Technical colleges and small workshops use light robot arms to pick mixed goods: fruit, bottles, cartons and moulded parts. Hard jaws mark these goods and must be changed for each shape. The users need a three-finger soft pneumatic gripper that takes the whole range without adjustment and forgives a part that lies a little off centre.

They run the arms themselves and pay for repairs. Whatever wears against the goods must be replaceable at the arm, with hand tools and without sending the gripper away. Work is indoors and dry, in any attitude, with people nearby.

The arm supplies filtered air at up to 6 bar through a 5/2 valve and two 4 mm tubes. There is no electrical supply at the wrist. The wrist plate has a 20 mm centring spigot and, on a 50 mm circle, three equally spaced M4 threads and one 2.5 mm dowel, 30° from a thread. Hexagon bolts are used there.

| Need | Target or limit |
|---|---|
| Yearly volume | 200 grippers |
| Payload | 0.5 kg, any attitude |
| Grip force | 10 N from each finger at 6 bar |
| Width of goods | 30 to 110 mm |
| Height from wrist face, at any opening | 230 mm at most |
| Mass | 550 g at most |
| Full opening or closing | 0.5 s at most, adjustable |
| Duty | 10 grips a minute, one shift a day |
| Surroundings | 10 to 40 °C |
| Replacing a worn gripping part | 10 minutes at most |
| Selling price | about €450 |

---

## What the grip has to do

Half a kilogram weighs 4.9 N. On upright faces, three fingers at 10 N each hold it by friction if the coefficient is above 4.9 / 30 = 0.16. Dry goods on a rubbery plastic should give about 0.5, which leaves a reserve for the arm's acceleration. I take the grip point 75 mm from the finger hinge, so each finger needs 10 × 75 = 750 N mm, before friction in the pivots.

## Where the softness comes from

Inflated fingers are one way. A 20 × 20 mm chamber at 1 bar pushes with 40 N, about 10 mm from its inextensible side. That is 400 N mm, so the need takes about 1.9 bar in a stretching wall that rubs on the goods, and one puncture loses the grip.

I choose fingers that hold no air. Each is a triangle of two flexible walls tied by ribs. When goods press on one wall, the ribs carry the movement to the other and the finger curls round them. The force comes from a separate drive.

## One cylinder for three fingers

Three small cylinders, one to a finger, could supply the force: bore 12 with a 6 mm rod gives 51 N at 6 bar. But they need six air connections, and nothing keeps the fingers in step. One cylinder and a common slider move all three together and centre the work.

A 16 mm bore with an 8 mm rod pulls 90 N, or 30 N a finger, which gives under 7 N of grip on 30 mm goods. I take a compact guide-rod cylinder with 20 mm bore, 10 mm rod and 15 mm stroke. Closing on the ring side gives 0.6 × 236 = 141 N; opening gives 188 N.

## Fitting drive and links into the height

If the cylinder stood on the flange with 67.5 mm links above it, the gripper would reach about 248 mm. Links of 30 mm from the same pins would shorten it, but they would lean 50 to 56° and push sideways with 1.2 to 1.5 times their force along the stroke.

So the cylinder hangs under a top plate, the palm, with its rod toward the wrist. The links stand beside it and use the same height. They lean only 20 to 22°. The price is that closing gets the weaker side of the piston.

The hinges lie at radius 36 mm and the upper link pins 20 mm further out. The stroke swings each finger 45°, from 20° outward to 25° inward. The slider's effective lever falls from 21.4 mm open to 15.1 mm with the rod fully in. On 30 mm goods it is 16.6 mm: 47 × 16.6 = 780 N mm, or 10.4 N before friction.

## A light cage round the cylinder

A 60 mm flange, three posts and the palm form the frame. The posts stand on a 50 mm circle, where the nearest two clear the cylinder's 36 mm square body by about 0.5 mm. They also guide the slider, with 0.25 mm of play, so an uneven grip does not load the cylinder's guide rods alone.

With the gripper level, payload and gripper put about 9.6 N across the posts: 9.6 / 3 × 39 = 125 N mm at each post end. Stainless bar of 6.35 mm takes this bending at about 6 MPa beside its thread; the force along the most loaded post, about 20 N, adds 1 MPa. The steel yields near 200 MPa. The PLA seats are weaker: these loads use up about 8 of the 15 MPa with which the screws clamp them, so half the clamping must outlast creep.

Flange, palm, slider, links and holders are PLA prints. In aluminium each would weigh over twice as much and need milling. Moulding them would take five tools for 1,800 parts a year, which the price aim does not allow. PLA is stiff, and 40 °C stays below its softening range. Holes that matter are drilled or reamed after printing.

The fingers are different. One shape serves 600 a year plus spares, and TPU prints slowly and strings between the ribs. One aluminium mould for TPU 95A pays its way here. It asks for a parting line in mid-width and for draft.

## Pivots that do not pinch the plastic

A screw clamping a plastic fork would close it on the tongue. In each of the nine pivots an M3 screw instead clamps a 4 mm stainless sleeve against a brass insert in the far cheek. The sleeve stands 0.5 mm proud of the near cheek, so the head lands on steel. The tongue keeps 0.3 mm each side and turns on the sleeve. With the load shared evenly, the largest link force is 188 / 3 / cos 22° = 68 N, so the tongue sees 68 / (4 × 12.4) = 1.4 MPa.

The play has a cost: 0.1 mm in each of three pins, multiplied by 121 / 20, lets a fingertip move about 1.8 mm.

## Air, speed and tubes

Two elbow throttles screw into the cylinder's M5 ports and meter the exhaust. The upper one feeds the opening side, so its needle sets the closing speed; the lower one feeds the closing side and sets the opening speed. At 50 mm/s the stroke takes 15 / 50 = 0.3 s. With the upper socket swivelled to 36° from straight down, the tubes leave between the two front links, bend forward and are tied to the wrist.

## Building it and repairing it

1. Screw the posts to the flange. Melt the inserts into palm and links.
2. Press two dowels into the slider and screw it to the cylinder's end plate. Fit the throttles.
3. Set the palm on the cylinder. Two pegs in the sensor grooves place it, and its M5 screws stay loose.
4. Lower this set over the posts and fit the palm's screws. Draw the rod in and only then tighten the M5 screws, so the posts centre slider and cylinder.
5. Fit fingers to holders, holders to palm, then the links.

The wrist bolts pass beside the slider and are turned by an open spanner between the links. A worn finger comes out after two cross screws and nuts, with the gripper still on the arm.

## Check against the brief

- **Volume, 200:** not shown yet. Only the finger needs a mould, but 1,800 prints a year are about 35 a week; their printing hours, and so the number of printers, have to be worked out.
- **Payload, 0.5 kg:** missed on the widest goods, as shown below; otherwise to be tested on real goods and in every attitude.
- **Grip, 10 N:** missed on the smallest goods. Two turning pins at a friction coefficient of 0.3 take about 60 N mm, which leaves 9.6 N at 30 mm. The 10 N is reached from about 40 mm upward. Friction of the cylinder's seals comes off too and must be measured. The upper link pins must stand further from the hinges, at the cost of swing, of which enough must be left to let 110 mm goods in; how far follows from that measurement and from the hinges' new place, as hinges further out shorten the slider's lever on small goods.
- **Goods, 30 to 110 mm:** missed at the wide end by calculation; the curl's help is to be tested. The open fingers stand 128 mm apart at the grip point, and 30 mm goods are held before the tips touch. On 110 mm goods, though, the gripping faces still lean about 25° outward, so friction and the fingers' curl must keep the goods from sliding out. At a coefficient of 0.5 and without curl, 30 × (0.5 × cos 25° − sin 25°) = 0.9 N is left to carry 4.9 N. The hinges must move outward to steepen the faces, and the fingertips must become narrower, as tips 20 mm wide would then meet on 30 mm goods; both amounts have to be worked out. For a part off centre, the open fingers leave (128 − 110) / 2 = 9 mm round the widest goods; whether they then centre it without marks is to be tested.
- **Height, 230 mm:** met; 209 mm at the highest point of the swing.
- **Mass, 550 g:** open. It is about 500 g without cover and check valve, from the parts' volumes and 130 g allowed for the cylinder. The changes named below may use up the rest, so the changed gripper must be weighed.
- **Time, 0.5 s:** 0.3 s by calculation; the needle settings are to be tested.
- **Duty:** wear of pivots and fingers is to be tested.
- **10 to 40 °C:** met for softening, which starts near 55 °C in PLA; creep of the PLA under its screws is to be tested.
- **Finger change, 10 minutes:** to be tested.
- **Wrist:** met for the plate given, by a 20 mm bore and, on the 50 mm circle, three 4.5 mm bolt holes with 2.5 mm dowel holes 30° from them; an ISO 9409-1 wrist needs an adapter.
- **Price:** not costed; parts, mould and assembly must be added up before release, with cover and check valve. Printed frame parts, bar used as drawn, a bought cylinder and a single mould serve it.

Some weak spots remain. Empty fingertips touch 1 mm before the stroke ends, and must bend for the rest; the new link pins and narrower tips must be laid out to end this. Only air holds the grip, so lost pressure drops the load; the lower throttle's tube goes to the valve outlet that has air at rest, so that the valve rests on the closing side, and a pilot-operated check valve at the lower port must trap the closing air, with a hand vent for release. That is 236 mm² × 15 mm = 3.5 cm³ at most, so how long it holds the load against small leaks is to be tested. The check valve's place between the links and its pilot tube from the opening side have to be worked out. The linkage is open and can pinch, so the air, the trapped air too, must be vented before anyone reaches in. A removable cover over slider and links must keep hands out; without it, the need to work with people nearby is missed. Its shape has to be worked out once the hinges and link pins are moved, so that the opening holders don't pinch a hand against its rim. Cover, check valve, moved hinges, moved link pins and narrower fingertips hold up the release of the model below, which has none of them yet; together they may add 50 g: 30 g for 240 cm² of cover in 1 mm PLA, and 20 g allowed for the rest.

design.py (build123d, millimetres) builds the pieces and their assembly, and ends with product, the parts list, where each made piece names the folder of its shop programs. Its other words: bodies: what moves as one, the first standing still; joins: how the copies of a body hold; joints: a tree, each at 0 in the pose drawn; stops: copies that meet at the end of a range; loops: pins that close a linkage; order: each copy with the way it comes from, and how far; show: about six seconds of the product at work; stands: false if it is held, hung or bolted down; mounted: what a wall, door or bench holds; part_of: the larger machine; carries: the load of its use; yearly: how many are made in a year; spec: the ratings, loads, sizes and flows of such a product; drives: what moves each axis; tools: tool points with their payload. Part 1 of 2:

FILE: design.py
"""Three-finger soft pneumatic gripper: one guided air cylinder swings three fin-ray fingers through a slider and three links."""
import math

from build123d import *


# Layout
ARMS = (90, 210, 330)  # directions of the fingers
PLATE_T = 8  # palm, slider and links
EYE_R = PLATE_T / 2  # round ends at all pivots
ARM_W = 25  # over the cheeks of palm, holder and link: a pivot screw ends just inside the far one
TONGUE_W = 12.4
PAD_GAP = 13  # between the thrust pads inside a fork: 0.3 of play a side
HINGE_R = 36  # finger hinges from the centre line
LEVER = 20  # hinge to the upper link pin
SLIDER_PIN_R = 31  # lower link pins from the centre line
LINK_L = 67.5  # between centres
LEAD_IN = 0.4  # chamfer on bores, seats and tongues
EDGE_R = 0.8  # rounded edges of palm, links and holders

# Holes
M3, M4, M5, M6 = 3, 4, 5, 6
PITCH = {M3: 0.5, M4: 0.7, M5: 0.8, M6: 1}
M4_CLOSE = 4.2  # under a post's end
M3_CLEAR, M4_CLEAR, M5_CLEAR = 3.4, 4.5, 5.5
SINK_D = 9  # 90 degree countersink: a DIN 7991 M4 head lies 0.2 under the face
DRILL_POINT = 118

# Pivots: the screw clamps a sleeve between its head and an insert in the far cheek, so that it cannot close the fork
SLEEVE_OD, SLEEVE_BORE, SLEEVE_CHAMFER = 4, 3.2, 0.1  # drawn tube 4 x 0.4
SLEEVE_PROUD = 0.5  # of the near cheek, so that the head seats on steel whatever the print and the insert's depth stray
SLEEVE_L = (ARM_W + PAD_GAP) / 2 + SLEEVE_PROUD  # through the near cheek and the tongue
PIVOT_HOLE = 4.1  # near cheek and tongue, on the sleeve
INSERT_D, INSERT_L, INSERT_DEPTH = 4, 4, 5  # M3 heat-set insert and its hole, from inside the fork

# Flange and posts
FLANGE_D = 60
FLANGE_T = 6
FLANGE_EDGE = 0.3
FLANGE_BORE = 20  # reamed: centres the gripper on the wrist's spigot
FLANGE_PIN_D = 2.5  # reamed: an ISO 2338 dowel of the wrist, in any one of the six, clocks the gripper
POST_R = 25  # circle of the posts and of the flange's holes
POST_D = 6.35
POST_SPAN = 78  # flange to palm
POST_SEAT_D = 6.4  # drilled close, so that the seats' walls take the posts' bending
FLANGE_SEAT, PALM_SEAT = 3, 5  # so far a post enters
POST_L = FLANGE_SEAT + POST_SPAN + PALM_SEAT
POST_THREAD = 9  # depth of the M4 threads
POST_DRILL_D, POST_DRILL, POST_MOUTH_D = 3.3, 12.5, 4.2  # tap holes
POST_RELIEF = 2  # depth of the plain mouths, which take the run-out of the screws' threads
POST_NOSE_D = 4.4  # the ends are coned like the drilled floors of their seats: they centre there, and bear on 16 mm2

# Palm and slider
PALM_FLAT = 25  # centre to the three long sides
PALM_FORK = 14
PALM_FORK_R = 30.5  # centre to the bottom of a fork
POCKET_AF = 40
POCKET_DEPTH = 4
BRIDGE_W = 12
SLIDER_FLAT = 19
PEG_D, PEG_L = 3.8, 2  # two pegs under the palm enter sensor grooves: they place the cylinder, and leave it room to follow the slider on the posts
SLIDER_BORE = 6.6  # runs on a post with 0.25 of play, so that the posts take the side load of an uneven grip
DOWEL_D, DOWEL_L = 4, 10  # ISO 2338, pressed half into the slider: two enter the end plate's plain holes

# Link
LINK_FORK = 13.6  # also the round hole
LINK_WINDOW = 19.5  # middle of the link to the centre of a fork's round end

# Holder and finger: x outward from the hinge, z along the finger
ROOT_L = 43
ROOT_X = 14  # middle of the root
ROOT_Z = 11.5  # the seat
ROOT_H = 10
ROOT_SCREWS = 30  # apart
HOLDER_Z = 5  # underside of the channel
HOLDER_RELIEF = (7.5, 3.5)  # slope that clears the palm when the fingers close
HOLDER_HEEL_R = 3
HOLDER_CORNER_R = 1
TONGUE_BLEND_R = 2  # the tongue's outer end into the channel
TONGUE_LEAN = 15  # degrees: the tongue's inner face clears the bottom of the palm's fork
FINGER_W = 20
FINGER_L = 100  # root to the apex of the walls
FINGER_WALL = 3
FINGER_TIP_R = 0.4
RIBS, RIB_PITCH, RIB_FIRST = 6, 10, 13.5  # first rib above the root
RIB_T, RIB_NECK_T = 3.4, 1.6  # at the side faces
RIB_NECK_L, RIB_TAPER_L = 1.5, 1.5
RIDGES, RIDGE_PITCH, RIDGE_FIRST = 11, 8, 13.5  # along the grip face
RIDGE_W, RIDGE_H = 1.9, 1.1  # at the parting
WINDOW_DRAFT, OUTER_DRAFT = 3, 1
ROOT_HOLE_D = 3.8  # at the wide end; 3.1 at the other
ROOT_CORE = (21, 7, 2)  # length, height and corner of the opening that evens the root's walls, between the cheeks

# Compact guide-rod cylinder 20 x 15 with M5 fixing threads and M5 ports: z = 0 is the body's rod end
BORE, STROKE, ROD_D = 20, 15, 10
CYL_SIDE, CYL_L, CYL_CORNER_D = 36, 34.5, 47
CYL_HOLES = 25.5  # square of the fixing holes and guide rods
CYL_THREAD, CYL_THROUGH, GUIDE_BORE = 10, 4.2, 5.4  # to be confirmed on the cylinder that is bought
GROOVE_AT, GROOVE_D, GROOVE_MOUTH, GROOVE_SUNK = 6, 4.2, 3.4, 2  # sensor grooves
PORTS = (CYL_L - 5.5, 10.5)  # cap side, rod side
PORT_DEPTH = 4.5
ROD_OUT = 4.5  # end plate to body, rod in
ROD_AF, ROD_FLAT_L = 8, 3
GUIDE_D, GUIDE_L = 5, 38
END_T, END_EDGE = 8, 0.3
END_OUTLINE = [(14, -17), (17, -14), (17, 1.5), (5.5, 13), (-7, 13), (-11, 17)]  # one half; the other is turned by 180 degrees
END_HOLES = 17  # apart: two M4 threads and two plain holes
DOWEL_HOLE = 4.1  # the plain holes
CAP_T = 3  # closed end of the bore
ORIFICE_D, ORIFICE_OFF = 1.6, 1.6  # from a port into the end of the bore
COLLAR_D, COLLAR_Z, COLLAR_L = 22, 2.5, 5.5  # rod collar
COLLAR_NOSE_D, COLLAR_NOSE_L = 15, 1.5
CLIP_D, CLIP_T, CLIP_SLOT, CLIP_W, CLIP_LUG, CLIP_GAP, CLIP_HOLE = 23, 1, 1.1, 2.2, 4.2, 5, 2  # DIN 472 22 x 1
PISTON_L = 6
BUMPER_D, BUMPER_T, BUMPER_PROUD = 14, 1, 0.5
SEAL_CORD, SEAL_DEPTH, SEAL_SLOT = 1.8, 1.5, 2.4  # piston seal, rod seal and collar O-ring, with their grooves
BUSH_D, BUSH_L = 7, 10  # guide bushes
RUN = 0.06  # play on the diameter of the cylinder's sliding parts
END_SPIGOT = 1  # rods enter the end plate

# Low-speed elbow throttle M5 for 4 mm tube: z = 0 is the port face, the socket points to +x
THROTTLE_TURN = (42, -8)  # sockets from straight down: upper, lower
NEEDLE_OUT = (2, 1.5)  # from shut, upper and lower: 0.096 and 0.073 mm2 are open, for 50 mm/s each way
STUD_L, STUD_D, STUD_BORE = 3.5, 7, 2
GASKET_D, GASKET_T = 8, 0.5
BANJO_D, BANJO_TOP = 10, 10
HEX_AF, HEX_TOP, HEX_CHAMFER, NECK_TOP = 8, 13.5, 0.6, 16
SOCKET_Z, SOCKET_D, SOCKET_NECK_D, SOCKET_ROOT_D = 7, 10.6, 7, 5
SOCKET_ROOT, SOCKET_FROM, SOCKET_FULL, SOCKET_TO, SOCKET_REACH = 3, 7, 8, 16.5, 20  # from the stud's axis
TUBE_D = 4
RING_T, RELEASE_T = 0.8, 1.8
RING_SEAT_D, RING_SEAT_L, RELEASE_D, BARB_D, BARB_L, SOCKET_DEPTH = 8, 2.5, 6, 6.8, 1, 6  # the collar hooks behind the pressed-in ring
NEEDLE_TOP, KNOB_D, KNOB_L, KNOB_FLOOR = 24.5, 6, 5, 1  # shut
KNOB_DIMPLE_D, KNOB_DIMPLE = 2, 0.4
SOCKET_SHOULDER_R = 1.5
LOCK_D, LOCK_T = 7.6, 2.2
KNURL_TEETH, KNURL_D = 20, 0.5
GALLERY_D, GALLERY_FROM, GALLERY_TO = 8.6, 2.3, 8.2  # air way round the stud
NEEDLE_SEAT_Z, NEEDLE_SEAT_D, NEEDLE_SEAT_L = 4.5, 0.8, 0.7  # exhaust passes between this seat and the needle's point
NEEDLE_POINT_L, NEEDLE_TAPER = 3, 1 / 25  # the point stays in the seat for six turns
NEEDLE_D, NEEDLE_THREAD_Z = 2.4, 10.5  # plain stem; shut, the thread ends 0.7 short of the O-ring's groove
BYPASS_D, BYPASS_Z, CHECK_Z, CHECK_L, CHECK_LIP = 1, 2.8, 3.8, 1.5, 0.3  # supply air passes the check seal's lip
STUD_SEALS, SMALL_CORD, SMALL_DEPTH, SMALL_SLOT = (1.4, 9.2), 0.8, 0.65, 1.1  # O-rings on which the body swivels
GRAB_T, TUBE_SEAL_L, SKIRT_D = 0.2, 1.5, 7.2  # grab ring and lip seal for the tube, under the skirt of the pressed-in ring
NEEDLE_ROOM_D, NEEDLE_CORD, NEEDLE_SLOT, NEEDLE_SEAL_Z = 4, 1, 1.2, 9.2  # O-ring on the needle's stem, in a groove of the stud
NEEDLE_GUIDE_D = 2.5  # on both sides of that groove
LIP_SQUEEZE = 0.15  # a side

# Screws
PIVOT_SCREW_L, FINGER_SCREW_L, CYL_SCREW_L = 25, 30, 16
POST_SCREW_L, SLIDER_SCREW_L = 10, 14
ROD_SCREW_L = 10
CAP_HEAD = {M3: (5.5, 2.5), M4: (7, 3), M5: (8.5, 4)}  # ISO 4762: head diameter, key
SUNK_HEAD_D, SUNK_HEAD_H, SUNK_KEY = 8, 2.3, 2.5  # DIN 7991 M4
SUNK_PLAIN = 4.4  # DIN 7991 M4: top of the head to the first full thread, at most
NUT_AF, NUT_T = 5.5, 2.4  # ISO 4032 M3

# Heights and angles with the rod out
POST_Z = FLANGE_T - FLANGE_SEAT
PALM_Z = FLANGE_T + POST_SPAN
HINGE_Z = PALM_Z + EYE_R
CYL_Z = PALM_Z - CYL_L
END_Z = CYL_Z - ROD_OUT - STROKE - END_T
SLIDER_Z = END_Z - PLATE_T
SLIDER_PIN_Z = SLIDER_Z + EYE_R
PISTON_Z = COLLAR_Z + COLLAR_L + COLLAR_NOSE_L + BUMPER_PROUD  # in the body
ROD_L = ROD_OUT + STROKE + PISTON_Z  # end plate to piston
ROOT_TOP = ROOT_Z + ROOT_H
ROOT_HOLES = [(ROOT_X + side * ROOT_SCREWS / 2, ROOT_Z + ROOT_H / 2) for side in (-1, 1)]
FIXINGS = [(side * CYL_HOLES / 2, side * CYL_HOLES / 2) for side in (-1, 1)]
GUIDES = [(x, -y) for x, y in FIXINGS]
END_THREADS = [(side * END_HOLES / math.sqrt(8), -side * END_HOLES / math.sqrt(8)) for side in (-1, 1)]
DOWELS = [(x, -y) for x, y in END_THREADS]
PEGS = [(side * GROOVE_AT, -side * (CYL_SIDE / 2 - GROOVE_SUNK)) for side in (-1, 1)]
SUNK_UNDER = (SINK_D - M4) / 2 - SUNK_HEAD_H  # a countersunk head, under its face
FINGER_SLOPE = ROOT_L / 2 / FINGER_L
FINGER_HALF = math.degrees(math.atan(FINGER_SLOPE))
SILL_Z, APEX_Z = ROOT_TOP + FINGER_WALL, ROOT_TOP + FINGER_L
WINDOW_APEX_Z = APEX_Z - FINGER_WALL / math.sin(math.radians(FINGER_HALF))
RIB_HEIGHTS = [ROOT_TOP + RIB_FIRST + rib * RIB_PITCH for rib in range(RIBS)]


def linkage(stroke):
    """Outward lean of holder and link, in degrees, with the rod drawn in by stroke."""
    out, up = HINGE_R - SLIDER_PIN_R, HINGE_Z - SLIDER_PIN_Z - stroke
    span = math.hypot(out, up)
    holder = math.asin((span**2 + LEVER**2 - LINK_L**2) / (2 * span * LEVER)) + math.atan2(out, up)
    return math.degrees(holder), math.degrees(math.asin((out + LEVER * math.cos(holder)) / LINK_L))


HOLDER_LEAN, LINK_LEAN = linkage(0)
UP, DOWN = (Align.CENTER, Align.CENTER, Align.MIN), (Align.CENTER, Align.CENTER, Align.MAX)


def polar(r, angle):
    return r * math.cos(math.radians(angle)), r * math.sin(math.radians(angle))


def point_length(d):
    """Of a drill."""
    return d / 2 / math.tan(math.radians(DRILL_POINT / 2))


def bore_tool(d, length, lead=LEAD_IN):
    """A through hole along z, centred on the origin, with a lead-in at both mouths."""
    r, h = d / 2, length / 2
    with BuildPart() as tool:
        with BuildSketch(Plane.XZ):
            Polygon((0, -h), (r + lead, -h), (r, lead - h), (r, h - lead), (r + lead, h), (0, h), align=None)
        revolve(axis=Axis.Z)
    return tool.part


def fork_tool():
    """The pivot hole of a fork, along y: the +y cheek takes the sleeve, the -y cheek the insert and the screw's tip."""
    with BuildPart() as tool:
        with Locations(ACROSS):
            Cylinder(M3_CLEAR / 2, ARM_W)
            Cylinder(PIVOT_HOLE / 2, ARM_W / 2, align=UP)
            Cylinder(INSERT_D / 2, PAD_GAP / 2 + INSERT_DEPTH, align=DOWN)
            with Locations((0, 0, ARM_W / 2)):
                Cone(PIVOT_HOLE / 2, PIVOT_HOLE / 2 + LEAD_IN, LEAD_IN, align=DOWN)
    return tool.part


def thrust_pads(fork):
    """Two pads on the inner faces of a fork, about y; their sloping rims lead the tongue in."""
    height = (fork - PAD_GAP) / 2
    with BuildPart() as pads:
        with Locations(Pos(0, -fork / 2, 0) * ACROSS, Pos(0, fork / 2, 0) * ACROSS * FLIP):
            Cone(EYE_R - LEAD_IN, EYE_R - LEAD_IN - height, height, align=UP)
    return pads.part


def seat_wall(depth):
    """How deep a post's seat has its full diameter."""
    return depth - point_length(POST_SEAT_D - POST_NOSE_D)


def seat_tool(depth):
    """A post's seat, down from z = 0."""
    with BuildPart() as tool:
        Cylinder(POST_SEAT_D / 2, seat_wall(depth), align=DOWN)
        with Locations((0, 0, -seat_wall(depth))):
            Cone(0, POST_SEAT_D / 2, point_length(POST_SEAT_D), align=DOWN)
        Cone(POST_SEAT_D / 2, POST_SEAT_D / 2 + LEAD_IN, LEAD_IN, align=DOWN)
    return tool.part


def arm_tool(pin_r, width):
    """One arm of palm or slider, along x, with its round end."""
    with BuildPart() as arm:
        with BuildSketch(Plane.XZ):
            Rectangle(pin_r, PLATE_T, align=(Align.MIN, Align.MIN))
            with Locations((pin_r, EYE_R)):
                Circle(EYE_R)
        extrude(amount=width / 2, both=True)
    return arm.part


def hub_outline(flat, width):
    """Corners of a three-sided plate whose sides run into the arms."""
    reach = 2 * flat - width / 2 * math.tan(math.radians(60))
    half = math.degrees(math.atan2(width / 2, reach))
    return [polar(math.hypot(reach, width / 2), arm + side * half) for arm in ARMS for side in (-1, 1)]


ON_ARMS = [Rot(0, 0, arm) for arm in ARMS]
POSTS = [polar(POST_R, arm) for arm in ARMS]
FLANGE_BOLTS = [polar(POST_R, arm + 60) for arm in ARMS]
FLANGE_PINS = [polar(POST_R, arm + side * 30) for arm in ARMS for side in (-1, 1)]
ACROSS, FLIP = Rot(-90, 0, 0), Rot(180, 0, 0)
FINGER_SIDE = Plane.XZ.offset(FINGER_W / 2)


def make_flange():
    """For a wrist plate with a 20 spigot, a 2.5 dowel and three M4 threads on a 50 circle; an ISO 9409-1 wrist needs an adapter."""
    with BuildPart() as flange:
        Cylinder(FLANGE_D / 2, FLANGE_T, align=UP)
        chamfer(flange.edges().filter_by(GeomType.CIRCLE), FLANGE_EDGE)
        with Locations((0, 0, FLANGE_T / 2)):
            add(bore_tool(FLANGE_BORE, FLANGE_T), mode=Mode.SUBTRACT)
        with Locations(*FLANGE_BOLTS):  # for the wrist's ISO 4017 M4x12 hexagon bolts, which an open spanner turns from the side, between the links
            Hole(M4_CLEAR / 2)
        with Locations(*FLANGE_PINS):
            Hole(FLANGE_PIN_D / 2)
        with Locations(*[Pos(x, y, 0) * FLIP for x, y in POSTS]):
            CounterSinkHole(M4_CLOSE / 2, SINK_D / 2, counter_sink_angle=90)
        with Locations(*[(x, y, FLANGE_T) for x, y in POSTS]):
            add(seat_tool(FLANGE_SEAT), mode=Mode.SUBTRACT)
    return flange.part


def make_post():
    with BuildPart() as post:
        with BuildSketch(Plane.XZ):
            cone = point_length(POST_D - POST_NOSE_D)
            Polygon((0, 0), (POST_NOSE_D / 2, 0), (POST_D / 2, cone), (POST_D / 2, POST_L - cone), (POST_NOSE_D / 2, POST_L), (0, POST_L), align=None)
        revolve(axis=Axis.Z)
        tip = point_length(POST_DRILL_D)
        with Locations(Pos(0, 0, POST_L), FLIP):
            CounterBoreHole(M4 / 2, POST_MOUTH_D / 2, POST_RELIEF, POST_THREAD)
            Cylinder(POST_DRILL_D / 2, POST_DRILL - tip, align=DOWN, mode=Mode.SUBTRACT)
            with Locations((0, 0, -POST_DRILL)):
                Cone(0, POST_DRILL_D / 2, tip, align=UP, mode=Mode.SUBTRACT)
    return post.part


def make_pivot_sleeve():
    with BuildPart() as sleeve:
        Cylinder(SLEEVE_OD / 2, SLEEVE_L, align=UP)
        chamfer(sleeve.edges().filter_by(GeomType.CIRCLE), SLEEVE_CHAMFER)
        Hole(SLEEVE_BORE / 2)
    return sleeve.part


def make_palm():
    with BuildPart() as palm:
        with BuildSketch():
            Polygon(*hub_outline(PALM_FLAT, ARM_W), align=None)
        extrude(amount=PLATE_T)
        with Locations(*ON_ARMS):
            add(arm_tool(HINGE_R, ARM_W))
        sides = palm.faces().filter_by(GeomType.PLANE) - palm.faces().filter_by(Axis.Z)
        fillet(ShapeList(sides.edges()) - palm.edges().filter_by(Axis.Z), EDGE_R)
        with Locations(*ON_ARMS):
            with Locations((PALM_FORK_R, 0, 0)):
                Box(PLATE_T * 2, PALM_FORK, PLATE_T, align=(Align.MIN, Align.CENTER, Align.MIN), mode=Mode.SUBTRACT)
            with Locations((HINGE_R, 0, EYE_R)):
                add(thrust_pads(PALM_FORK))
                add(fork_tool(), mode=Mode.SUBTRACT)
        with BuildSketch(Plane.XY.offset(PLATE_T)):  # two pockets beside the bridge that carries the cylinder
            RegularPolygon(POCKET_AF / 2, 6, major_radius=False)
            Rectangle(2 * POCKET_AF, BRIDGE_W, rotation=45, mode=Mode.SUBTRACT)
        extrude(amount=-POCKET_DEPTH, mode=Mode.SUBTRACT)
        Hole(M4_CLEAR / 2)
        with Locations(*[(x, y, EYE_R) for x, y in FIXINGS]):
            add(bore_tool(M5_CLEAR, PLATE_T), mode=Mode.SUBTRACT)
        with Locations(*[(x, y, PLATE_T) for x, y in POSTS]):
            CounterSinkHole(M4_CLOSE / 2, SINK_D / 2, counter_sink_angle=90)
        with Locations(*[Pos(x, y, 0) * FLIP for x, y in POSTS]):
            add(seat_tool(PALM_SEAT), mode=Mode.SUBTRACT)
        with Locations(*PEGS):
            Cylinder(PEG_D / 2, PEG_L, align=DOWN)
        chamfer(palm.edges().group_by(Axis.Z)[0], LEAD_IN)
    return palm.part


def make_slider():
    with BuildPart() as slider:
        with BuildSketch():
            Polygon(*hub_outline(SLIDER_FLAT, TONGUE_W), align=None)
        extrude(amount=PLATE_T)
        with Locations(*ON_ARMS):
            add(arm_tool(SLIDER_PIN_R, TONGUE_W))
        chamfer(slider.edges().filter_by(GeomType.CIRCLE), LEAD_IN)  # leads the tongues into the links
        with Locations(*ON_ARMS):
            with Locations(Pos(SLIDER_PIN_R, 0, EYE_R) * ACROSS):
                add(bore_tool(PIVOT_HOLE, TONGUE_W), mode=Mode.SUBTRACT)
            with Locations((POST_R, 0, EYE_R)):
                add(bore_tool(SLIDER_BORE, PLATE_T), mode=Mode.SUBTRACT)
        with Locations(*[Pos(x, y, 0) * FLIP for x, y in END_THREADS]):
            CounterSinkHole(M4_CLEAR / 2, SINK_D / 2, counter_sink_angle=90)
        with Locations(*[(x, y, EYE_R) for x, y in DOWELS]):
            add(bore_tool(DOWEL_D, PLATE_T), mode=Mode.SUBTRACT)
    return slider.part


def make_link():
    """The lower pin is the origin; the link runs along z."""
    with BuildPart() as link:
        with BuildSketch(Plane.XZ):
            SlotCenterPoint((0, LINK_L / 2), (0, LINK_L), PLATE_T)
        extrude(amount=ARM_W / 2, both=True)
        fillet(link.edges().filter_by(Plane.XZ), EDGE_R)
        with BuildSketch(Plane.YZ):
            with Locations((0, LINK_L / 2)):
                Circle(LINK_FORK / 2)
            SlotCenterPoint((0, 0), (0, LINK_L / 2 - LINK_WINDOW), LINK_FORK)
            SlotCenterPoint((0, LINK_L), (0, LINK_L / 2 + LINK_WINDOW), LINK_FORK)
        extrude(amount=PLATE_T, both=True, mode=Mode.SUBTRACT)
        with Locations((0, 0, 0), (0, 0, LINK_L)):
            add(thrust_pads(LINK_FORK))
            add(fork_tool(), mode=Mode.SUBTRACT)
    return link.part


def make_holder():
    """The hinge is the origin."""
    inner, outer = ROOT_X - ROOT_L / 2, ROOT_X + ROOT_L / 2
    with BuildPart() as tongue:
        with BuildSketch(Plane.XZ) as side:
            lean = math.radians(TONGUE_LEAN)
            inner_face = [(z * math.tan(lean) - EYE_R / math.cos(lean), z) for z in (ROOT_Z, -EYE_R)]
            Polygon((LEVER + EYE_R, -EYE_R), (LEVER + EYE_R, ROOT_Z), *inner_face, align=None)
            fillet(side.vertices().group_by(Axis.Y)[0], EYE_R)
        extrude(amount=TONGUE_W / 2, both=True)
        chamfer(tongue.edges().filter_by(Plane.XZ), LEAD_IN)
    with BuildPart() as holder:
        with BuildSketch(Plane.XZ) as cheek:
            Polygon((inner + HOLDER_RELIEF[0], HOLDER_Z), (outer, HOLDER_Z), (outer, ROOT_TOP), (inner, ROOT_TOP), (inner, HOLDER_Z + HOLDER_RELIEF[1]), align=None)
            fillet(cheek.vertices().group_by(Axis.Y)[0].sort_by(Axis.X)[-1], HOLDER_HEEL_R)
            fillet(cheek.vertices().group_by(Axis.Y)[-1], HOLDER_CORNER_R)
        extrude(amount=ARM_W / 2, both=True)
        fillet(holder.edges().filter_by(Plane.XZ), EDGE_R)
        add(tongue.part)
        with BuildSketch(Plane.XZ):  # blend
            with Locations((LEVER + EYE_R, HOLDER_Z)):
                Rectangle(TONGUE_BLEND_R, TONGUE_BLEND_R, align=(Align.MIN, Align.MAX))
                with Locations((TONGUE_BLEND_R, -TONGUE_BLEND_R)):
                    Circle(TONGUE_BLEND_R, mode=Mode.SUBTRACT)
        extrude(amount=TONGUE_W / 2 - LEAD_IN, both=True)
        with BuildSketch(Plane.YZ):  # the finger's seat, with a lead-in
            Polygon((0, ROOT_Z), (FINGER_W / 2, ROOT_Z), (FINGER_W / 2, ROOT_TOP - LEAD_IN), (FINGER_W / 2 + LEAD_IN, ROOT_TOP), (0, ROOT_TOP), align=None)
            mirror(about=Plane.YZ)
        extrude(amount=ROOT_L, both=True, mode=Mode.SUBTRACT)
        with Locations(ACROSS, Pos(LEVER, 0, 0) * ACROSS):
            add(bore_tool(PIVOT_HOLE, TONGUE_W), mode=Mode.SUBTRACT)
        with Locations(*[Pos(x, 0, z) * ACROSS for x, z in ROOT_HOLES]):
            add(bore_tool(M3_CLEAR, ARM_W), mode=Mode.SUBTRACT)
    return holder.part


def root_cores():
    """The two screw holes and the opening in a finger's root; they taper from one side, which keeps the moulding on the ejector half."""
    with BuildPart() as cores:
        with BuildSketch(FINGER_SIDE):
            with Locations(*ROOT_HOLES):
                Circle(ROOT_HOLE_D / 2)
            with Locations((ROOT_X, (ROOT_Z + SILL_Z) / 2)):
                RectangleRounded(*ROOT_CORE)
        extrude(amount=-FINGER_W, taper=OUTER_DRAFT)
    return cores.part


def make_finger():
    """In the holder's coordinates; the ridged face looks toward -x, and the mould parts at y = 0."""
    inner, outer = ROOT_X - ROOT_L / 2, ROOT_X + ROOT_L / 2
    with BuildPart() as finger:
        with BuildSketch(Plane.XZ) as side:
            Polygon((inner, ROOT_Z), (outer, ROOT_Z), (outer, ROOT_TOP), (ROOT_X, APEX_Z), (inner, ROOT_TOP), align=None)
            fillet(side.vertices().sort_by(Axis.Y)[-1], FINGER_TIP_R)
            with Locations(Pos(inner, ROOT_TOP) * Rot(0, 0, -FINGER_HALF)):  # grip ridges
                with Locations(*[(0, RIDGE_FIRST + ridge * RIDGE_PITCH) for ridge in range(RIDGES)]):
                    SlotOverall(2 * RIDGE_H, RIDGE_W)
        extrude(amount=FINGER_W / 2)
        draft(finger.faces() - finger.faces().filter_by(Axis.Y), Plane.XZ, OUTER_DRAFT)
        with BuildSketch(FINGER_SIDE):
            half = (WINDOW_APEX_Z - SILL_Z) * FINGER_SLOPE
            Polygon((ROOT_X - half, SILL_Z), (ROOT_X + half, SILL_Z), (ROOT_X, WINDOW_APEX_Z), align=None)
            for z in RIB_HEIGHTS:  # ribs, necked so that they hinge at both walls
                half = (WINDOW_APEX_Z - z) * FINGER_SLOPE
                neck, full = half - RIB_NECK_L, half - RIB_NECK_L - RIB_TAPER_L
                end = [(full, -RIB_T / 2), (neck, -RIB_NECK_T / 2), (neck, RIB_NECK_T / 2), (full, RIB_T / 2)]
                with Locations((ROOT_X, z)):
                    Rectangle(2 * half + FINGER_WALL, RIB_NECK_T, mode=Mode.SUBTRACT)
                    Polygon(*end, *[(-x, -y) for x, y in end], align=None, mode=Mode.SUBTRACT)
        windows = extrude(amount=-FINGER_W / 2, mode=Mode.PRIVATE)
        for window in windows.solids():
            add(window.draft(window.faces() - window.faces().filter_by(Axis.Y), FINGER_SIDE, -WINDOW_DRAFT), mode=Mode.SUBTRACT)
        mirror(about=Plane.XZ)
        add(root_cores(), mode=Mode.SUBTRACT)
    return finger.part


# The bought cylinder

def ring(outer, inner, length):
    with BuildPart() as part:
        Cylinder(outer / 2, length, align=UP)
        Hole(inner / 2)
    return part.part


def make_seal(outer, cord=SEAL_CORD, depth=SEAL_DEPTH):
    """A round nitrile seal about z = 0, which is squeezed to depth in its groove."""
    with BuildPart() as part:
        with BuildSketch(Plane.XZ):
            with Locations(((outer - depth) / 2, 0)):
                Circle(cord / 2)
        revolve(axis=Axis.Z)
    return part.part


def make_cylinder_body():
    with BuildPart() as body:
        with BuildSketch():
            Rectangle(CYL_SIDE, CYL_SIDE)
            Rectangle(CYL_CORNER_D, CYL_CORNER_D, rotation=45, mode=Mode.INTERSECT)
            with PolarLocations(CYL_SIDE / 2 - GROOVE_SUNK, 4):
                with Locations((0, GROOVE_AT), (0, -GROOVE_AT)):
                    Circle(GROOVE_D / 2, mode=Mode.SUBTRACT)
                    Rectangle(GROOVE_D, GROOVE_MOUTH, align=(Align.MIN, Align.CENTER), mode=Mode.SUBTRACT)
        extrude(amount=CYL_L)
        Cylinder(BORE / 2, CYL_L - CAP_T, align=UP, mode=Mode.SUBTRACT)
        Cylinder(COLLAR_D / 2, COLLAR_Z + COLLAR_L, align=UP, mode=Mode.SUBTRACT)
        with Locations((0, 0, COLLAR_Z)):
            Cylinder(CLIP_D / 2, CLIP_SLOT, align=DOWN, mode=Mode.SUBTRACT)
        with Locations(*FIXINGS):
            Hole(CYL_THROUGH / 2)
        with Locations(*[(x, y, CYL_L) for x, y in FIXINGS]):
            Cylinder(M5 / 2, CYL_THREAD, align=DOWN, mode=Mode.SUBTRACT)
        with Locations(*GUIDES):
            Hole(GUIDE_BORE / 2)
            Cylinder(BUSH_D / 2, BUSH_L, align=UP, mode=Mode.SUBTRACT)
        for z, toward in zip(PORTS, (1, -1)):
            with Locations(Pos(0, -CYL_SIDE / 2, z) * ACROSS):
                Cylinder(M5 / 2, PORT_DEPTH, align=UP, mode=Mode.SUBTRACT)
            with Locations(Pos(0, 0, z + toward * ORIFICE_OFF) * ACROSS):
                Cylinder(ORIFICE_D / 2, CYL_SIDE / 2, align=DOWN, mode=Mode.SUBTRACT)
    return body.part


def make_rod_collar():
    with BuildPart() as collar:
        Cylinder((COLLAR_D - RUN) / 2, COLLAR_L, align=UP)
        Cylinder(COLLAR_NOSE_D / 2, COLLAR_L + COLLAR_NOSE_L, align=UP)
        Hole((ROD_D + RUN) / 2)
        with Locations((0, 0, (COLLAR_L - SEAL_SLOT) / 2)):
            add(ring(COLLAR_D, COLLAR_D - 2 * SEAL_DEPTH, SEAL_SLOT), mode=Mode.SUBTRACT)
            Cylinder(ROD_D / 2 + SEAL_DEPTH, SEAL_SLOT, align=UP, mode=Mode.SUBTRACT)
    return collar.part


def make_circlip():
    eye = (CLIP_GAP / 2 + CLIP_HOLE, CLIP_LUG - CLIP_D / 2 - CLIP_HOLE / 2)
    with BuildPart() as clip:
        with BuildSketch():
            Circle(CLIP_D / 2)
            Circle(CLIP_D / 2 - CLIP_W, mode=Mode.SUBTRACT)
            with Locations(eye, (-eye[0], eye[1])):
                Circle(CLIP_LUG / 2)
                Circle(CLIP_HOLE / 2, mode=Mode.SUBTRACT)
            Circle(CLIP_D / 2, mode=Mode.INTERSECT)
            Rectangle(CLIP_GAP, CLIP_D, align=(Align.CENTER, Align.MAX), mode=Mode.SUBTRACT)
        extrude(amount=CLIP_T)
    return clip.part


def make_piston():
    with BuildPart() as piston:
        Cylinder((BORE - RUN) / 2, PISTON_L, align=UP)
        chamfer(piston.edges().filter_by(GeomType.CIRCLE), 2 * LEAD_IN)
        Hole(M6 / 2)
        with Locations((0, 0, (PISTON_L - SEAL_SLOT) / 2)):
            add(ring(BORE, BORE - 2 * SEAL_DEPTH, SEAL_SLOT), mode=Mode.SUBTRACT)
        with Locations((0, 0, -BUMPER_PROUD), (0, 0, PISTON_L + BUMPER_PROUD - BUMPER_T)):
            add(make_bumper(), mode=Mode.SUBTRACT)
    return piston.part


def make_bumper():
    return ring(BUMPER_D, ROD_D, BUMPER_T)


def make_piston_rod():
    """z = 0 is the end plate's upper face."""
    with BuildPart() as rod:
        Cylinder(ROD_D / 2, ROD_L, align=UP)
        Cylinder(M6 / 2, ROD_L + PISTON_L, align=UP)  # screws into the piston
        with PolarLocations(ROD_AF / 2, 2, start_angle=45):
            Box(ROD_D, ROD_D, ROD_FLAT_L, align=(Align.MIN, Align.CENTER, Align.MIN), mode=Mode.SUBTRACT)
        Cylinder(M4 / 2, ROD_SCREW_L, align=UP, mode=Mode.SUBTRACT)
    return rod.part


def make_guide_rod():
    with BuildPart() as rod:
        Cylinder(GUIDE_D / 2, GUIDE_L, align=UP)
        Cylinder(GUIDE_D / 2, END_SPIGOT, align=DOWN)
        chamfer(rod.edges().filter_by(GeomType.CIRCLE), END_EDGE)
        with Locations((0, 0, -END_SPIGOT)):
            Cylinder(M3 / 2, ROD_SCREW_L, align=UP, mode=Mode.SUBTRACT)
    return rod.part


def make_guide_bush():
    return ring(BUSH_D, GUIDE_D + RUN, BUSH_L)


def make_end_plate():
    with BuildPart() as plate:
        with BuildSketch():
            Polygon(*END_OUTLINE, *[(-x, -y) for x, y in END_OUTLINE], align=None)
        extrude(amount=END_T)
        chamfer(plate.edges().filter_by(Plane.XY), END_EDGE)
        with Locations(*END_THREADS):
            Hole(M4 / 2)
        with Locations(*DOWELS):
            Hole(DOWEL_HOLE / 2)
        with Locations(FLIP):
            CounterBoreHole(M4_CLEAR / 2, CAP_HEAD[M4][0] / 2 + END_EDGE, M4 + LEAD_IN)
        with Locations(*[Pos(x, y, 0) * FLIP for x, y in GUIDES]):
            CounterBoreHole(M3_CLEAR / 2, CAP_HEAD[M3][0] / 2 + END_EDGE, M3 + LEAD_IN)
        with Locations(*[(x, y, END_T) for x, y in GUIDES]):
            Cylinder(GUIDE_D / 2, END_SPIGOT, align=DOWN, mode=Mode.SUBTRACT)
    return plate.part


# The bought throttles

SOCKET = Pos(0, 0, SOCKET_Z) * Rot(0, 90, 0)


def knurled(d, length):
    with BuildPart() as part:
        Cylinder(d / 2, length, align=UP)
        chamfer(part.edges().filter_by(GeomType.CIRCLE), LEAD_IN)
        with PolarLocations(d / 2, KNURL_TEETH):
            Box(KNURL_D, KNURL_D, length, rotation=(0, 0, 45), align=UP, mode=Mode.SUBTRACT)
    return part.part


def hexagon(across_flats, length, corners):
    with BuildPart() as part:
        Cylinder(across_flats / math.sqrt(3), length, align=UP)
        chamfer(part.edges().filter_by(GeomType.CIRCLE), corners)
        with BuildSketch():
            RegularPolygon(across_flats / 2, 6, major_radius=False)
        extrude(amount=length, mode=Mode.INTERSECT)
    return part.part


def make_throttle_stud():
    with BuildPart() as stud:
        Cylinder(M5 / 2, STUD_L, align=DOWN)
        with Locations((0, 0, GASKET_T)):
            Cylinder(M5 / 2, GASKET_T, align=DOWN)
            Cylinder(STUD_D / 2, NECK_TOP - GASKET_T, align=UP)
        chamfer(stud.faces().sort_by(Axis.Z)[0].edges(), LEAD_IN)
        chamfer(stud.faces().sort_by(Axis.Z)[-1].edges(), 2 * LEAD_IN)
        with Locations((0, 0, BANJO_TOP)):
            add(hexagon(HEX_AF, HEX_TOP - BANJO_TOP, HEX_CHAMFER))
        Hole(NEEDLE_SEAT_D / 2)
        with Locations((0, 0, NEEDLE_SEAT_Z - NEEDLE_SEAT_L)):
            Cylinder(STUD_BORE / 2, NECK_TOP, align=DOWN, mode=Mode.SUBTRACT)
        with Locations((0, 0, NEEDLE_SEAT_Z)):
            Cylinder(NEEDLE_ROOM_D / 2, GALLERY_TO - NEEDLE_SEAT_Z, align=UP, mode=Mode.SUBTRACT)
            Cylinder(NEEDLE_GUIDE_D / 2, NECK_TOP, align=UP, mode=Mode.SUBTRACT)
        with Locations((0, 0, NEEDLE_SEAL_Z)):
            Cylinder(NEEDLE_ROOM_D / 2, NEEDLE_SLOT, mode=Mode.SUBTRACT)
        with Locations((0, 0, NEEDLE_THREAD_Z - PITCH[M3] / 2)):
            Cylinder(M3 / 2, NECK_TOP, align=UP, mode=Mode.SUBTRACT)
        with Locations(SOCKET):
            Hole(STUD_BORE / 2)
        with Locations(Pos(0, 0, BYPASS_Z) * ACROSS):
            Hole(BYPASS_D / 2)
        with Locations(*[(0, 0, z - SMALL_SLOT / 2) for z in STUD_SEALS]):
            add(ring(STUD_D, STUD_D - 2 * SMALL_DEPTH, SMALL_SLOT), mode=Mode.SUBTRACT)
    return stud.part


def make_throttle_body():
    with BuildPart() as body:
        with Locations((0, 0, GASKET_T)):
            Cylinder(BANJO_D / 2, BANJO_TOP - GASKET_T, align=UP)
        with BuildSketch(Plane.XY.offset(SOCKET_Z)) as socket:
            Polygon((SOCKET_ROOT, 0), (SOCKET_TO, 0), (SOCKET_TO, SOCKET_D / 2), (SOCKET_FULL, SOCKET_D / 2), (SOCKET_FROM, SOCKET_NECK_D / 2), (SOCKET_ROOT, SOCKET_ROOT_D / 2), align=None)
            fillet(socket.vertices().group_by(Axis.Y)[-1].sort_by(Axis.X)[0], SOCKET_SHOULDER_R)
        revolve(axis=Axis((0, 0, SOCKET_Z), (1, 0, 0)))
        Hole(STUD_D / 2)
        with Locations((0, 0, GALLERY_FROM)):
            Cylinder(GALLERY_D / 2, GALLERY_TO - GALLERY_FROM, align=UP, mode=Mode.SUBTRACT)
        with Locations(SOCKET):
            Cylinder(STUD_BORE / 2, SOCKET_TO, align=UP, mode=Mode.SUBTRACT)
            with Locations((0, 0, SOCKET_TO)):
                Cylinder(TUBE_D / 2, SOCKET_TO - SOCKET_FROM, align=DOWN, mode=Mode.SUBTRACT)
                Cylinder(RING_SEAT_D / 2, SOCKET_DEPTH, align=DOWN, mode=Mode.SUBTRACT)
    return body.part


def make_throttle_ring():
    with BuildPart() as steel_ring:
        Cylinder(SOCKET_D / 2, RING_T, align=UP)
        Cylinder(RING_SEAT_D / 2, SOCKET_DEPTH - TUBE_SEAL_L - GRAB_T, align=DOWN)
        Hole(RELEASE_D / 2)
        with Locations((0, 0, -RING_SEAT_L)):
            Cylinder(SKIRT_D / 2, SOCKET_DEPTH, align=DOWN, mode=Mode.SUBTRACT)
    return steel_ring.part


def make_release_collar():
    """z = 0 is its outer face."""
    with BuildPart() as collar:
        Cylinder(SOCKET_D / 2, RELEASE_T, align=DOWN)
        fillet(collar.faces().sort_by(Axis.Z)[-1].edges(), 2 * LEAD_IN)
        sleeve = SOCKET_REACH - SOCKET_TO + RING_SEAT_L
        Cylinder(RELEASE_D / 2, sleeve, align=DOWN)
        with Locations((0, 0, -sleeve)):
            Cone(RELEASE_D / 2 - LEAD_IN, BARB_D / 2, BARB_L, align=DOWN)
        CounterSinkHole(TUBE_D / 2, TUBE_D / 2 + LEAD_IN, counter_sink_angle=90)
    return collar.part


def make_needle():
    """Placed as shut: the cone above the point sits on the seat."""
    tip_z, tip_r = NEEDLE_SEAT_Z - NEEDLE_POINT_L, (NEEDLE_SEAT_D - NEEDLE_POINT_L * NEEDLE_TAPER) / 2
    stem_z, top = NEEDLE_SEAT_Z + (NEEDLE_D - NEEDLE_SEAT_D) / 2, NEEDLE_TOP - KNOB_FLOOR
    with BuildPart() as needle:
        with BuildSketch(Plane.XZ):
            Polygon((0, tip_z), (tip_r, tip_z), (NEEDLE_SEAT_D / 2, NEEDLE_SEAT_Z), (NEEDLE_D / 2, stem_z), (NEEDLE_D / 2, NEEDLE_THREAD_Z),
                    (M3 / 2, NEEDLE_THREAD_Z), (M3 / 2, top), (0, top), align=None)
        revolve(axis=Axis.Z)
    return needle.part


def make_needle_knob():
    with BuildPart() as knob:
        add(knurled(KNOB_D, KNOB_L))
        Cylinder(M3 / 2, KNOB_L - KNOB_FLOOR, align=UP, mode=Mode.SUBTRACT)
        with Locations((0, 0, KNOB_L)):
            Cone(0, KNOB_DIMPLE_D / 2, KNOB_DIMPLE, align=DOWN, mode=Mode.SUBTRACT)
    return knob.part


def make_lock_nut():
    with BuildPart() as nut:
        add(knurled(LOCK_D, LOCK_T))
        Hole(M3 / 2)
    return nut.part


def make_check_seal():
    with BuildPart() as cup:
        with BuildSketch(Plane.XZ):
            inner, outer = STUD_D / 2, GALLERY_D / 2 + LIP_SQUEEZE
            Polygon((inner, CHECK_L), (inner, CHECK_L / 2), (outer - CHECK_LIP, 0), (outer, 0), (outer - CHECK_LIP, CHECK_L), align=None)
        revolve(axis=Axis.Z)
    return cup.part


def make_tube_seal():
    return ring(RING_SEAT_D + 2 * LIP_SQUEEZE, TUBE_D - 2 * LIP_SQUEEZE, TUBE_SEAL_L + 2 * LIP_SQUEEZE)


def make_grab_ring():
    with BuildPart() as grab:
        add(ring(RING_SEAT_D, TUBE_D, GRAB_T))
        with PolarLocations(TUBE_D / 2, 8):  # slits part it into claws
            Box(RELEASE_D - TUBE_D, 2 * GRAB_T, GRAB_T, align=UP, mode=Mode.SUBTRACT)
    return grab.part


def make_port_gasket():
    return ring(GASKET_D, M5, GASKET_T)


# Screws and nuts

def make_cap_screw(d, length):
    head, key = CAP_HEAD[d]
    with BuildPart() as screw:
        Cylinder(head / 2, d, align=UP)
        chamfer(screw.faces().sort_by(Axis.Z)[-1].edges(), d / 10)
        Cylinder(d / 2, length, align=DOWN)
        chamfer(screw.faces().sort_by(Axis.Z)[0].edges(), d / 10)
        with BuildSketch(Plane.XY.offset(d)):
            RegularPolygon(key / 2, 6, major_radius=False)
        extrude(amount=-0.55 * d, mode=Mode.SUBTRACT)
    return screw.part


def make_sunk_screw(length):
    """z = 0 is the top of the head."""
    rim = SUNK_HEAD_H - (SUNK_HEAD_D - M4) / 2
    with BuildPart() as screw:
        with BuildSketch(Plane.XZ):
            Polygon((0, -length), (M4 / 2 - LEAD_IN, -length), (M4 / 2, LEAD_IN - length), (M4 / 2, -SUNK_HEAD_H), (SUNK_HEAD_D / 2, -rim), (SUNK_HEAD_D / 2, 0), (0, 0), align=None)
        revolve(axis=Axis.Z)
        with BuildSketch():
            RegularPolygon(SUNK_KEY / 2, 6, major_radius=False)
        extrude(amount=-0.45 * M4, mode=Mode.SUBTRACT)
    return screw.part


def make_nut():
    with BuildPart() as nut:
        add(hexagon(NUT_AF, NUT_T, LEAD_IN))
        Hole(M3 / 2)
    return nut.part


def make_insert():
    """Its knurl melts into the wall of a hole of this size."""
    with BuildPart() as insert:
        Cylinder(INSERT_D / 2, INSERT_L, align=DOWN)
        Hole(M3 / 2)
    return insert.part


def make_dowel():
    with BuildPart() as dowel:
        Cylinder(DOWEL_D / 2, DOWEL_L, align=UP)
        chamfer(dowel.edges().filter_by(GeomType.CIRCLE), LEAD_IN)
    return dowel.part

# Places
HINGES = [arm * Pos(HINGE_R, 0, HINGE_Z) for arm in ON_ARMS]
HOLDERS = [hinge * Rot(0, HOLDER_LEAN, 0) for hinge in HINGES]
LINKS = [arm * Pos(SLIDER_PIN_R, 0, SLIDER_PIN_Z) * Rot(0, LINK_LEAN, 0) for arm in ON_ARMS]
PIVOTS = HINGES + [place * Pos(0, 0, z) for z in (0, LINK_L) for place in LINKS]
FAR_PAD = Pos(0, -PAD_GAP / 2, 0) * ACROSS
HEAD_SIDE, NUT_SIDE = Pos(0, ARM_W / 2, 0) * ACROSS, Pos(0, -ARM_W / 2, 0) * Rot(90, 0, 0)
THROTTLES = [Pos(0, -CYL_SIDE / 2, CYL_Z + z) * Rot(90, 0, 0) for z in PORTS]
BANJOS = [throttle * Rot(0, 0, turn - 90) for throttle, turn in zip(THROTTLES, THROTTLE_TURN)]
NEEDLES = [throttle * Pos(0, 0, out) for throttle, out in zip(THROTTLES, NEEDLE_OUT)]

if __name__ == "__main__":
    post, link, holder, finger = make_post(), make_link(), make_holder(), make_finger()
    sleeve, insert, dowel = make_pivot_sleeve(), make_insert(), make_dowel()
    guide_rod, guide_bush, bumper = make_guide_rod(), make_guide_bush(), make_bumper()
    stud, banjo, steel_ring, release = make_throttle_stud(), make_throttle_body(), make_throttle_ring(), make_release_collar()
    needle, knob, lock_nut, gasket = make_needle(), make_needle_knob(), make_lock_nut(), make_port_gasket()
    stud_seal, check_seal, tube_seal, grab_ring = make_seal(STUD_D, SMALL_CORD, SMALL_DEPTH), make_check_seal(), make_tube_seal(), make_grab_ring()
    needle_seal = make_seal(NEEDLE_ROOM_D, NEEDLE_CORD, (NEEDLE_ROOM_D - NEEDLE_D) / 2)
    pivot_screw, finger_screw, nut = make_cap_screw(M3, PIVOT_SCREW_L), make_cap_screw(M3, FINGER_SCREW_L), make_nut()
    cylinder_screw, guide_screw = make_cap_screw(M5, CYL_SCREW_L), make_cap_screw(M3, ROD_SCREW_L)
    post_screw, slider_screw = make_sunk_screw(POST_SCREW_L), make_sunk_screw(SLIDER_SCREW_L)
    assembly = Compound(children=[
        Pos(0, 0, 0) * make_flange(),  # Flange-1
        *[Pos(x, y, POST_Z) * post for x, y in POSTS],  # Post
        Pos(0, 0, PALM_Z) * make_palm(),  # Palm-1
        Pos(0, 0, SLIDER_Z) * make_slider(),  # Slider-1
        *[place * link for place in LINKS],  # Link
        *[place * holder for place in HOLDERS],  # Holder
        *[place * finger for place in HOLDERS],  # Finger
        Pos(0, 0, CYL_Z) * make_cylinder_body(),  # Cylinder body-1
        Pos(0, 0, CYL_Z + COLLAR_Z) * make_rod_collar(),  # Rod collar-1
        Pos(0, 0, CYL_Z + COLLAR_Z - CLIP_T) * make_circlip(),  # Collar circlip-1
        Pos(0, 0, CYL_Z + COLLAR_Z + COLLAR_L / 2) * make_seal(COLLAR_D),  # Collar seal-1
        Pos(0, 0, CYL_Z + COLLAR_Z + COLLAR_L / 2) * make_seal(ROD_D + 2 * SEAL_DEPTH),  # Rod seal-1
        *[Pos(x, y, CYL_Z) * guide_bush for x, y in GUIDES],  # Guide bush
        Pos(0, 0, CYL_Z + PISTON_Z) * make_piston(),  # Piston-1
        Pos(0, 0, CYL_Z + PISTON_Z + PISTON_L / 2) * make_seal(BORE),  # Piston seal-1
        *[Pos(0, 0, CYL_Z + PISTON_Z + z) * bumper for z in (-BUMPER_PROUD, PISTON_L + BUMPER_PROUD - BUMPER_T)],  # Bumper
        Pos(0, 0, END_Z + END_T) * make_piston_rod(),  # Piston rod-1
        *[Pos(x, y, END_Z + END_T) * guide_rod for x, y in GUIDES],  # Guide rod
        Pos(0, 0, END_Z) * make_end_plate(),  # End plate-1
        Pos(0, 0, END_Z + M4 + LEAD_IN) * FLIP * make_cap_screw(M4, ROD_SCREW_L),  # Rod screw-1
        *[Pos(x, y, END_Z + M3 + LEAD_IN) * FLIP * guide_screw for x, y in GUIDES],  # Guide screw
        *[place * stud for place in THROTTLES],  # Throttle stud
        *[place * gasket for place in THROTTLES],  # Port gasket
        *[place * banjo for place in BANJOS],  # Throttle body
        *[place * SOCKET * Pos(0, 0, SOCKET_TO) * steel_ring for place in BANJOS],  # Socket ring
        *[place * SOCKET * Pos(0, 0, SOCKET_REACH) * release for place in BANJOS],  # Release collar
        *[place * SOCKET * Pos(0, 0, SOCKET_TO - SOCKET_DEPTH - 2 * LIP_SQUEEZE) * tube_seal for place in BANJOS],  # Tube seal
        *[place * SOCKET * Pos(0, 0, SOCKET_TO - SOCKET_DEPTH + TUBE_SEAL_L) * grab_ring for place in BANJOS],  # Grab ring
        *[place * Pos(0, 0, z) * stud_seal for z in STUD_SEALS for place in THROTTLES],  # Stud seal
        *[place * Pos(0, 0, CHECK_Z) * check_seal for place in THROTTLES],  # Check seal
        *[place * needle for place in NEEDLES],  # Needle
        *[place * Pos(0, 0, NEEDLE_SEAL_Z) * needle_seal for place in THROTTLES],  # Needle seal
        *[place * Pos(0, 0, NEEDLE_TOP - KNOB_L) * knob for place in NEEDLES],  # Needle knob
        *[place * Pos(0, 0, NECK_TOP) * lock_nut for place in THROTTLES],  # Needle lock nut
        *[Pos(x, y, SUNK_UNDER) * FLIP * post_screw for x, y in POSTS],  # Post screw
        *[Pos(x, y, PALM_Z + PLATE_T - SUNK_UNDER) * post_screw for x, y in POSTS],  # Post screw
        *[Pos(x, y, SLIDER_Z + SUNK_UNDER) * FLIP * slider_screw for x, y in END_THREADS],  # Slider screw
        *[Pos(x, y, END_Z - DOWEL_L / 2) * dowel for x, y in DOWELS],  # Slider dowel
        *[Pos(x, y, PALM_Z + PLATE_T) * cylinder_screw for x, y in FIXINGS],  # Cylinder screw
        *[place * FAR_PAD * Pos(0, 0, SLEEVE_L) * pivot_screw for place in PIVOTS],  # Pivot screw
        *[place * FAR_PAD * sleeve for place in PIVOTS],  # Pivot sleeve
        *[place * FAR_PAD * insert for place in PIVOTS],  # Pivot insert
        *[place * Pos(x, 0, z) * HEAD_SIDE * finger_screw for place in HOLDERS for x, z in ROOT_HOLES],  # Finger screw
        *[place * Pos(x, 0, z) * NUT_SIDE * nut for place in HOLDERS for x, z in ROOT_HOLES],  # Finger nut
    ])


def copies(name, *numbers):
    return [f"{name}-{n}" for n in numbers]


def point(place, x=0, y=0, z=0):
    return list((place * Pos(x, y, z)).position)


def way(place, x=0, y=0, z=0):
    return list((place * Pos(x, y, z)).position - place.position)


def thread(d, start, end, male=False):
    return {"male": male, "d": d, "pitch": PITCH[d], "from": list(start), "to": list(end)}


def set_insert(n):
    return {"put": [f"Pivot insert-{n}"], "path": [way(PIVOTS[n - 1], y=PAD_GAP / 2 + INSERT_L / 2), way(PIVOTS[n - 1], x=2 * PLATE_T)]}


def unit_part(unit, material, finish, grams, *threads):
    return {"bought": unit, "material": material, "finish": finish, "grams": grams, **({"threads": list(threads)} if threads else {})}


CYLINDER = "compact guide-rod air cylinder 20 x 15, double acting, M5 ports, 10 bar"
THROTTLE = "low-speed one-way flow control elbow M5, 4 mm push-in, meter-out, 10 bar"
BAR = 6
PULL = round(BAR / 10 * math.pi / 4 * (BORE**2 - ROD_D**2))  # closing, N
NEARLY_SHUT = 13.5  # stroke; the empty fingertips touch at 14, and bend for the rest
GRIP_Z = 75  # along a finger, where it takes the work
GRIP_X = ROOT_X - (APEX_Z - GRIP_Z) * FINGER_SLOPE  # on the ridged face
SWING = HOLDER_LEAN - linkage(STROKE)[0]  # of a finger, 45 degrees
LINK_SWING = [LINK_LEAN - linkage(stroke)[1] for stroke in range(STROKE + 1)]
PAYLOAD_KG = 0.5
GRIP_N = 10  # on each finger, at 6 bar
CYLINDER_FIXED = ["Cylinder body-1", "Rod collar-1", "Collar circlip-1", "Collar seal-1", "Rod seal-1", *copies("Guide bush", 1, 2)]
CYLINDER_MOVING = ["Piston rod-1", "Piston-1", "Piston seal-1", *copies("Bumper", 1, 2), *copies("Guide rod", 1, 2), "End plate-1", "Rod screw-1", *copies("Guide screw", 1, 2)]
THROTTLE_PARTS = ("Throttle stud", "Port gasket", "Throttle body", "Socket ring", "Release collar", "Tube seal", "Grab ring", "Stud seal", "Check seal",
                  "Needle", "Needle seal", "Needle knob", "Needle lock nut")
FINGERS = (1, 2, 3)
PIVOT_PARTS = ("Pivot screw", "Pivot sleeve", "Pivot insert")

product = {
    "name": "Three-finger soft pneumatic gripper",
    "yearly": 200,
    "pieces": {
        "Flange": {"folder": "flange", "material": "PLA", "finish": "white plastic"},
        "Post": {"folder": "post", "material": "stainless steel 303", "finish": "stainless steel"},
        "Pivot sleeve": {"folder": "pivot_sleeve", "material": "stainless steel 304", "finish": "stainless steel"},
        "Palm": {"folder": "palm", "material": "PLA", "finish": "white plastic"},
        "Slider": {"folder": "slider", "material": "PLA", "finish": "white plastic"},
        "Link": {"folder": "link", "material": "PLA", "finish": "white plastic"},
        "Holder": {"folder": "holder", "material": "PLA", "finish": "white plastic"},
        "Finger": {"folder": "finger", "material": "TPU", "finish": "#1440e0 plastic"},
        "Cylinder body": unit_part(CYLINDER, "aluminium", "aluminium", 73,
                                   *[thread(M5, (x, y, CYL_L), (x, y, CYL_L - CYL_THREAD)) for x, y in FIXINGS],
                                   *[thread(M5, (0, -CYL_SIDE / 2, z), (0, PORT_DEPTH - CYL_SIDE / 2, z)) for z in PORTS]),
        "Rod collar": unit_part(CYLINDER, "aluminium", "aluminium", 3.8),
        "Collar circlip": unit_part(CYLINDER, "spring steel", "blackened steel", 1),
        "Collar seal": unit_part(CYLINDER, "rubber NBR", "black rubber", 0.2),
        "Rod seal": unit_part(CYLINDER, "rubber NBR", "black rubber", 0.1),
        "Guide bush": unit_part(CYLINDER, "sintered bronze", "bronze", 1.3),
        "Piston": unit_part(CYLINDER, "aluminium", "aluminium", 3.7, thread(M6, (0, 0, 0), (0, 0, PISTON_L))),
        "Piston seal": unit_part(CYLINDER, "rubber NBR", "black rubber", 0.2),
        "Bumper": unit_part(CYLINDER, "TPU", "#c8a050 plastic", 0.1),
        "Piston rod": unit_part(CYLINDER, "stainless steel", "chrome", 18.5, thread(M4, (0, 0, 0), (0, 0, ROD_SCREW_L)), thread(M6, (0, 0, ROD_L), (0, 0, ROD_L + PISTON_L), male=True)),
        "Guide rod": unit_part(CYLINDER, "stainless steel", "chrome", 5.5, thread(M3, (0, 0, -END_SPIGOT), (0, 0, ROD_SCREW_L - END_SPIGOT))),
        "End plate": unit_part(CYLINDER, "aluminium", "aluminium", 14.5, *[thread(M4, (x, y, 0), (x, y, END_T)) for x, y in END_THREADS]),
        "Rod screw": unit_part(CYLINDER, "steel", "nickel", 2, thread(M4, (0, 0, 0), (0, 0, -ROD_SCREW_L), male=True)),
        "Guide screw": unit_part(CYLINDER, "steel", "nickel", 1, thread(M3, (0, 0, 0), (0, 0, -ROD_SCREW_L), male=True)),
        "Throttle stud": unit_part(THROTTLE, "brass", "nickel", 4.8, thread(M5, (0, 0, 0), (0, 0, -STUD_L), male=True), thread(M3, (0, 0, NECK_TOP), (0, 0, NEEDLE_THREAD_Z - PITCH[M3] / 2))),
        "Port gasket": unit_part(THROTTLE, "PA6", "black plastic", 0.02),
        "Throttle body": unit_part(THROTTLE, "PBT", "black plastic", 1.4),
        "Socket ring": unit_part(THROTTLE, "stainless steel", "stainless steel", 0.4),
        "Release collar": unit_part(THROTTLE, "acetal (POM)", "#2030d0 plastic", 0.3),
        "Tube seal": unit_part(THROTTLE, "rubber NBR", "black rubber", 0.07),
        "Grab ring": unit_part(THROTTLE, "stainless steel", "stainless steel", 0.05),
        "Stud seal": unit_part(THROTTLE, "rubber NBR", "black rubber", 0.01),
        "Check seal": unit_part(THROTTLE, "rubber NBR", "black rubber", 0.02),
        "Needle": unit_part(THROTTLE, "brass", "brass", 0.9, thread(M3, (0, 0, NEEDLE_TOP - KNOB_L), (0, 0, NEEDLE_THREAD_Z), male=True)),
        "Needle seal": unit_part(THROTTLE, "rubber NBR", "black rubber", 0.01),
        "Needle knob": unit_part(THROTTLE, "brass", "nickel", 0.9),
        "Needle lock nut": unit_part(THROTTLE, "brass", "nickel", 0.6, thread(M3, (0, 0, 0), (0, 0, LOCK_T))),
        "Post screw": unit_part(f"countersunk socket screw DIN 7991 M4x{POST_SCREW_L}", "steel", "blackened steel", 1.2, thread(M4, (0, 0, -SUNK_PLAIN), (0, 0, -POST_SCREW_L), male=True)),
        "Slider screw": unit_part(f"countersunk socket screw DIN 7991 M4x{SLIDER_SCREW_L}", "steel", "blackened steel", 1.5, thread(M4, (0, 0, -SUNK_PLAIN), (0, 0, -SLIDER_SCREW_L), male=True)),
        "Cylinder screw": {"bought": f"ISO4762 M5x{CYL_SCREW_L}", "finish": "stainless steel"},
        "Slider dowel": {"bought": f"ISO2338 {DOWEL_D}x{DOWEL_L}"},
        "Pivot screw": {"bought": f"ISO4762 M3x{PIVOT_SCREW_L}", "finish": "blackened steel"},
        "Pivot insert": {"bought": f"INSERT M3x{INSERT_L}", "finish": "brass"},
        "Finger screw": {"bought": f"ISO4762 M3x{FINGER_SCREW_L}", "finish": "blackened steel"},
        "Finger nut": {"bought": "ISO4032 M3", "finish": "blackened steel"},
    },
    "bodies": {
        "frame": ["Flange-1", "Palm-1"],
        "slider": ["Slider-1", *CYLINDER_MOVING, *copies("Slider screw", 1, 2), *copies("Slider dowel", 1, 2)],
        **{f"finger {n}": [f"Holder-{n}", f"Finger-{n}", *copies("Finger screw", 2 * n - 1, 2 * n), *copies("Finger nut", 2 * n - 1, 2 * n)] for n in FINGERS},
        **{f"link {n}": [f"Link-{n}", *[copy for part in PIVOT_PARTS for copy in copies(part, n + 3, n + 6)]] for n in FINGERS},
    },
    "joins": [
        *[[f"Pivot insert-{n}", "Palm-1", "press"] for n in FINGERS],  # set hot
        *[[insert, f"Link-{n}", "press"] for n in FINGERS for insert in copies("Pivot insert", n + 3, n + 6)],
        *[[f"Slider dowel-{n}", "Slider-1", "press"] for n in (1, 2)],
        *[[f"Bumper-{n}", "Piston-1", "press"] for n in (1, 2)],
        *[[f"Guide bush-{n}", "Cylinder body-1", "press"] for n in (1, 2)],
        *[[f"Socket ring-{n}", f"Throttle body-{n}", "press"] for n in (1, 2)],
        *[[f"Check seal-{n}", f"Throttle stud-{n}", "press"] for n in (1, 2)],
        *[[f"Needle knob-{n}", f"Needle-{n}", "press"] for n in (1, 2)],
    ],
    "joints": [
        {"name": "grip", "type": "slide", "on": "frame", "moves": "slider", "at": [0, 0, CYL_Z], "axis": [0, 0, 1], "range": [0, STROKE]},
        *[{"name": f"finger hinge {n}", "type": "hinge", "on": "frame", "moves": f"finger {n}", "at": point(place), "axis": way(place, y=-1), "range": [0, SWING]} for n, place in zip(FINGERS, HINGES)],
        *[{"name": f"link pin {n}", "type": "hinge", "on": "slider", "moves": f"link {n}", "at": point(place), "axis": way(place, y=-1), "range": [min(LINK_SWING), max(LINK_SWING)]} for n, place in zip(FINGERS, LINKS)],
    ],
    "loops": [{"between": [f"link {n}", f"finger {n}"], "at": point(place, z=LINK_L), "axis": way(place, y=-1)} for n, place in zip(FINGERS, LINKS)],
    "stops": [
        {"joint": "grip", "at": 0, "between": ["Bumper-1", "Rod collar-1"]},
        {"joint": "grip", "at": STROKE, "between": ["Bumper-2", "Cylinder body-1"]},
    ],
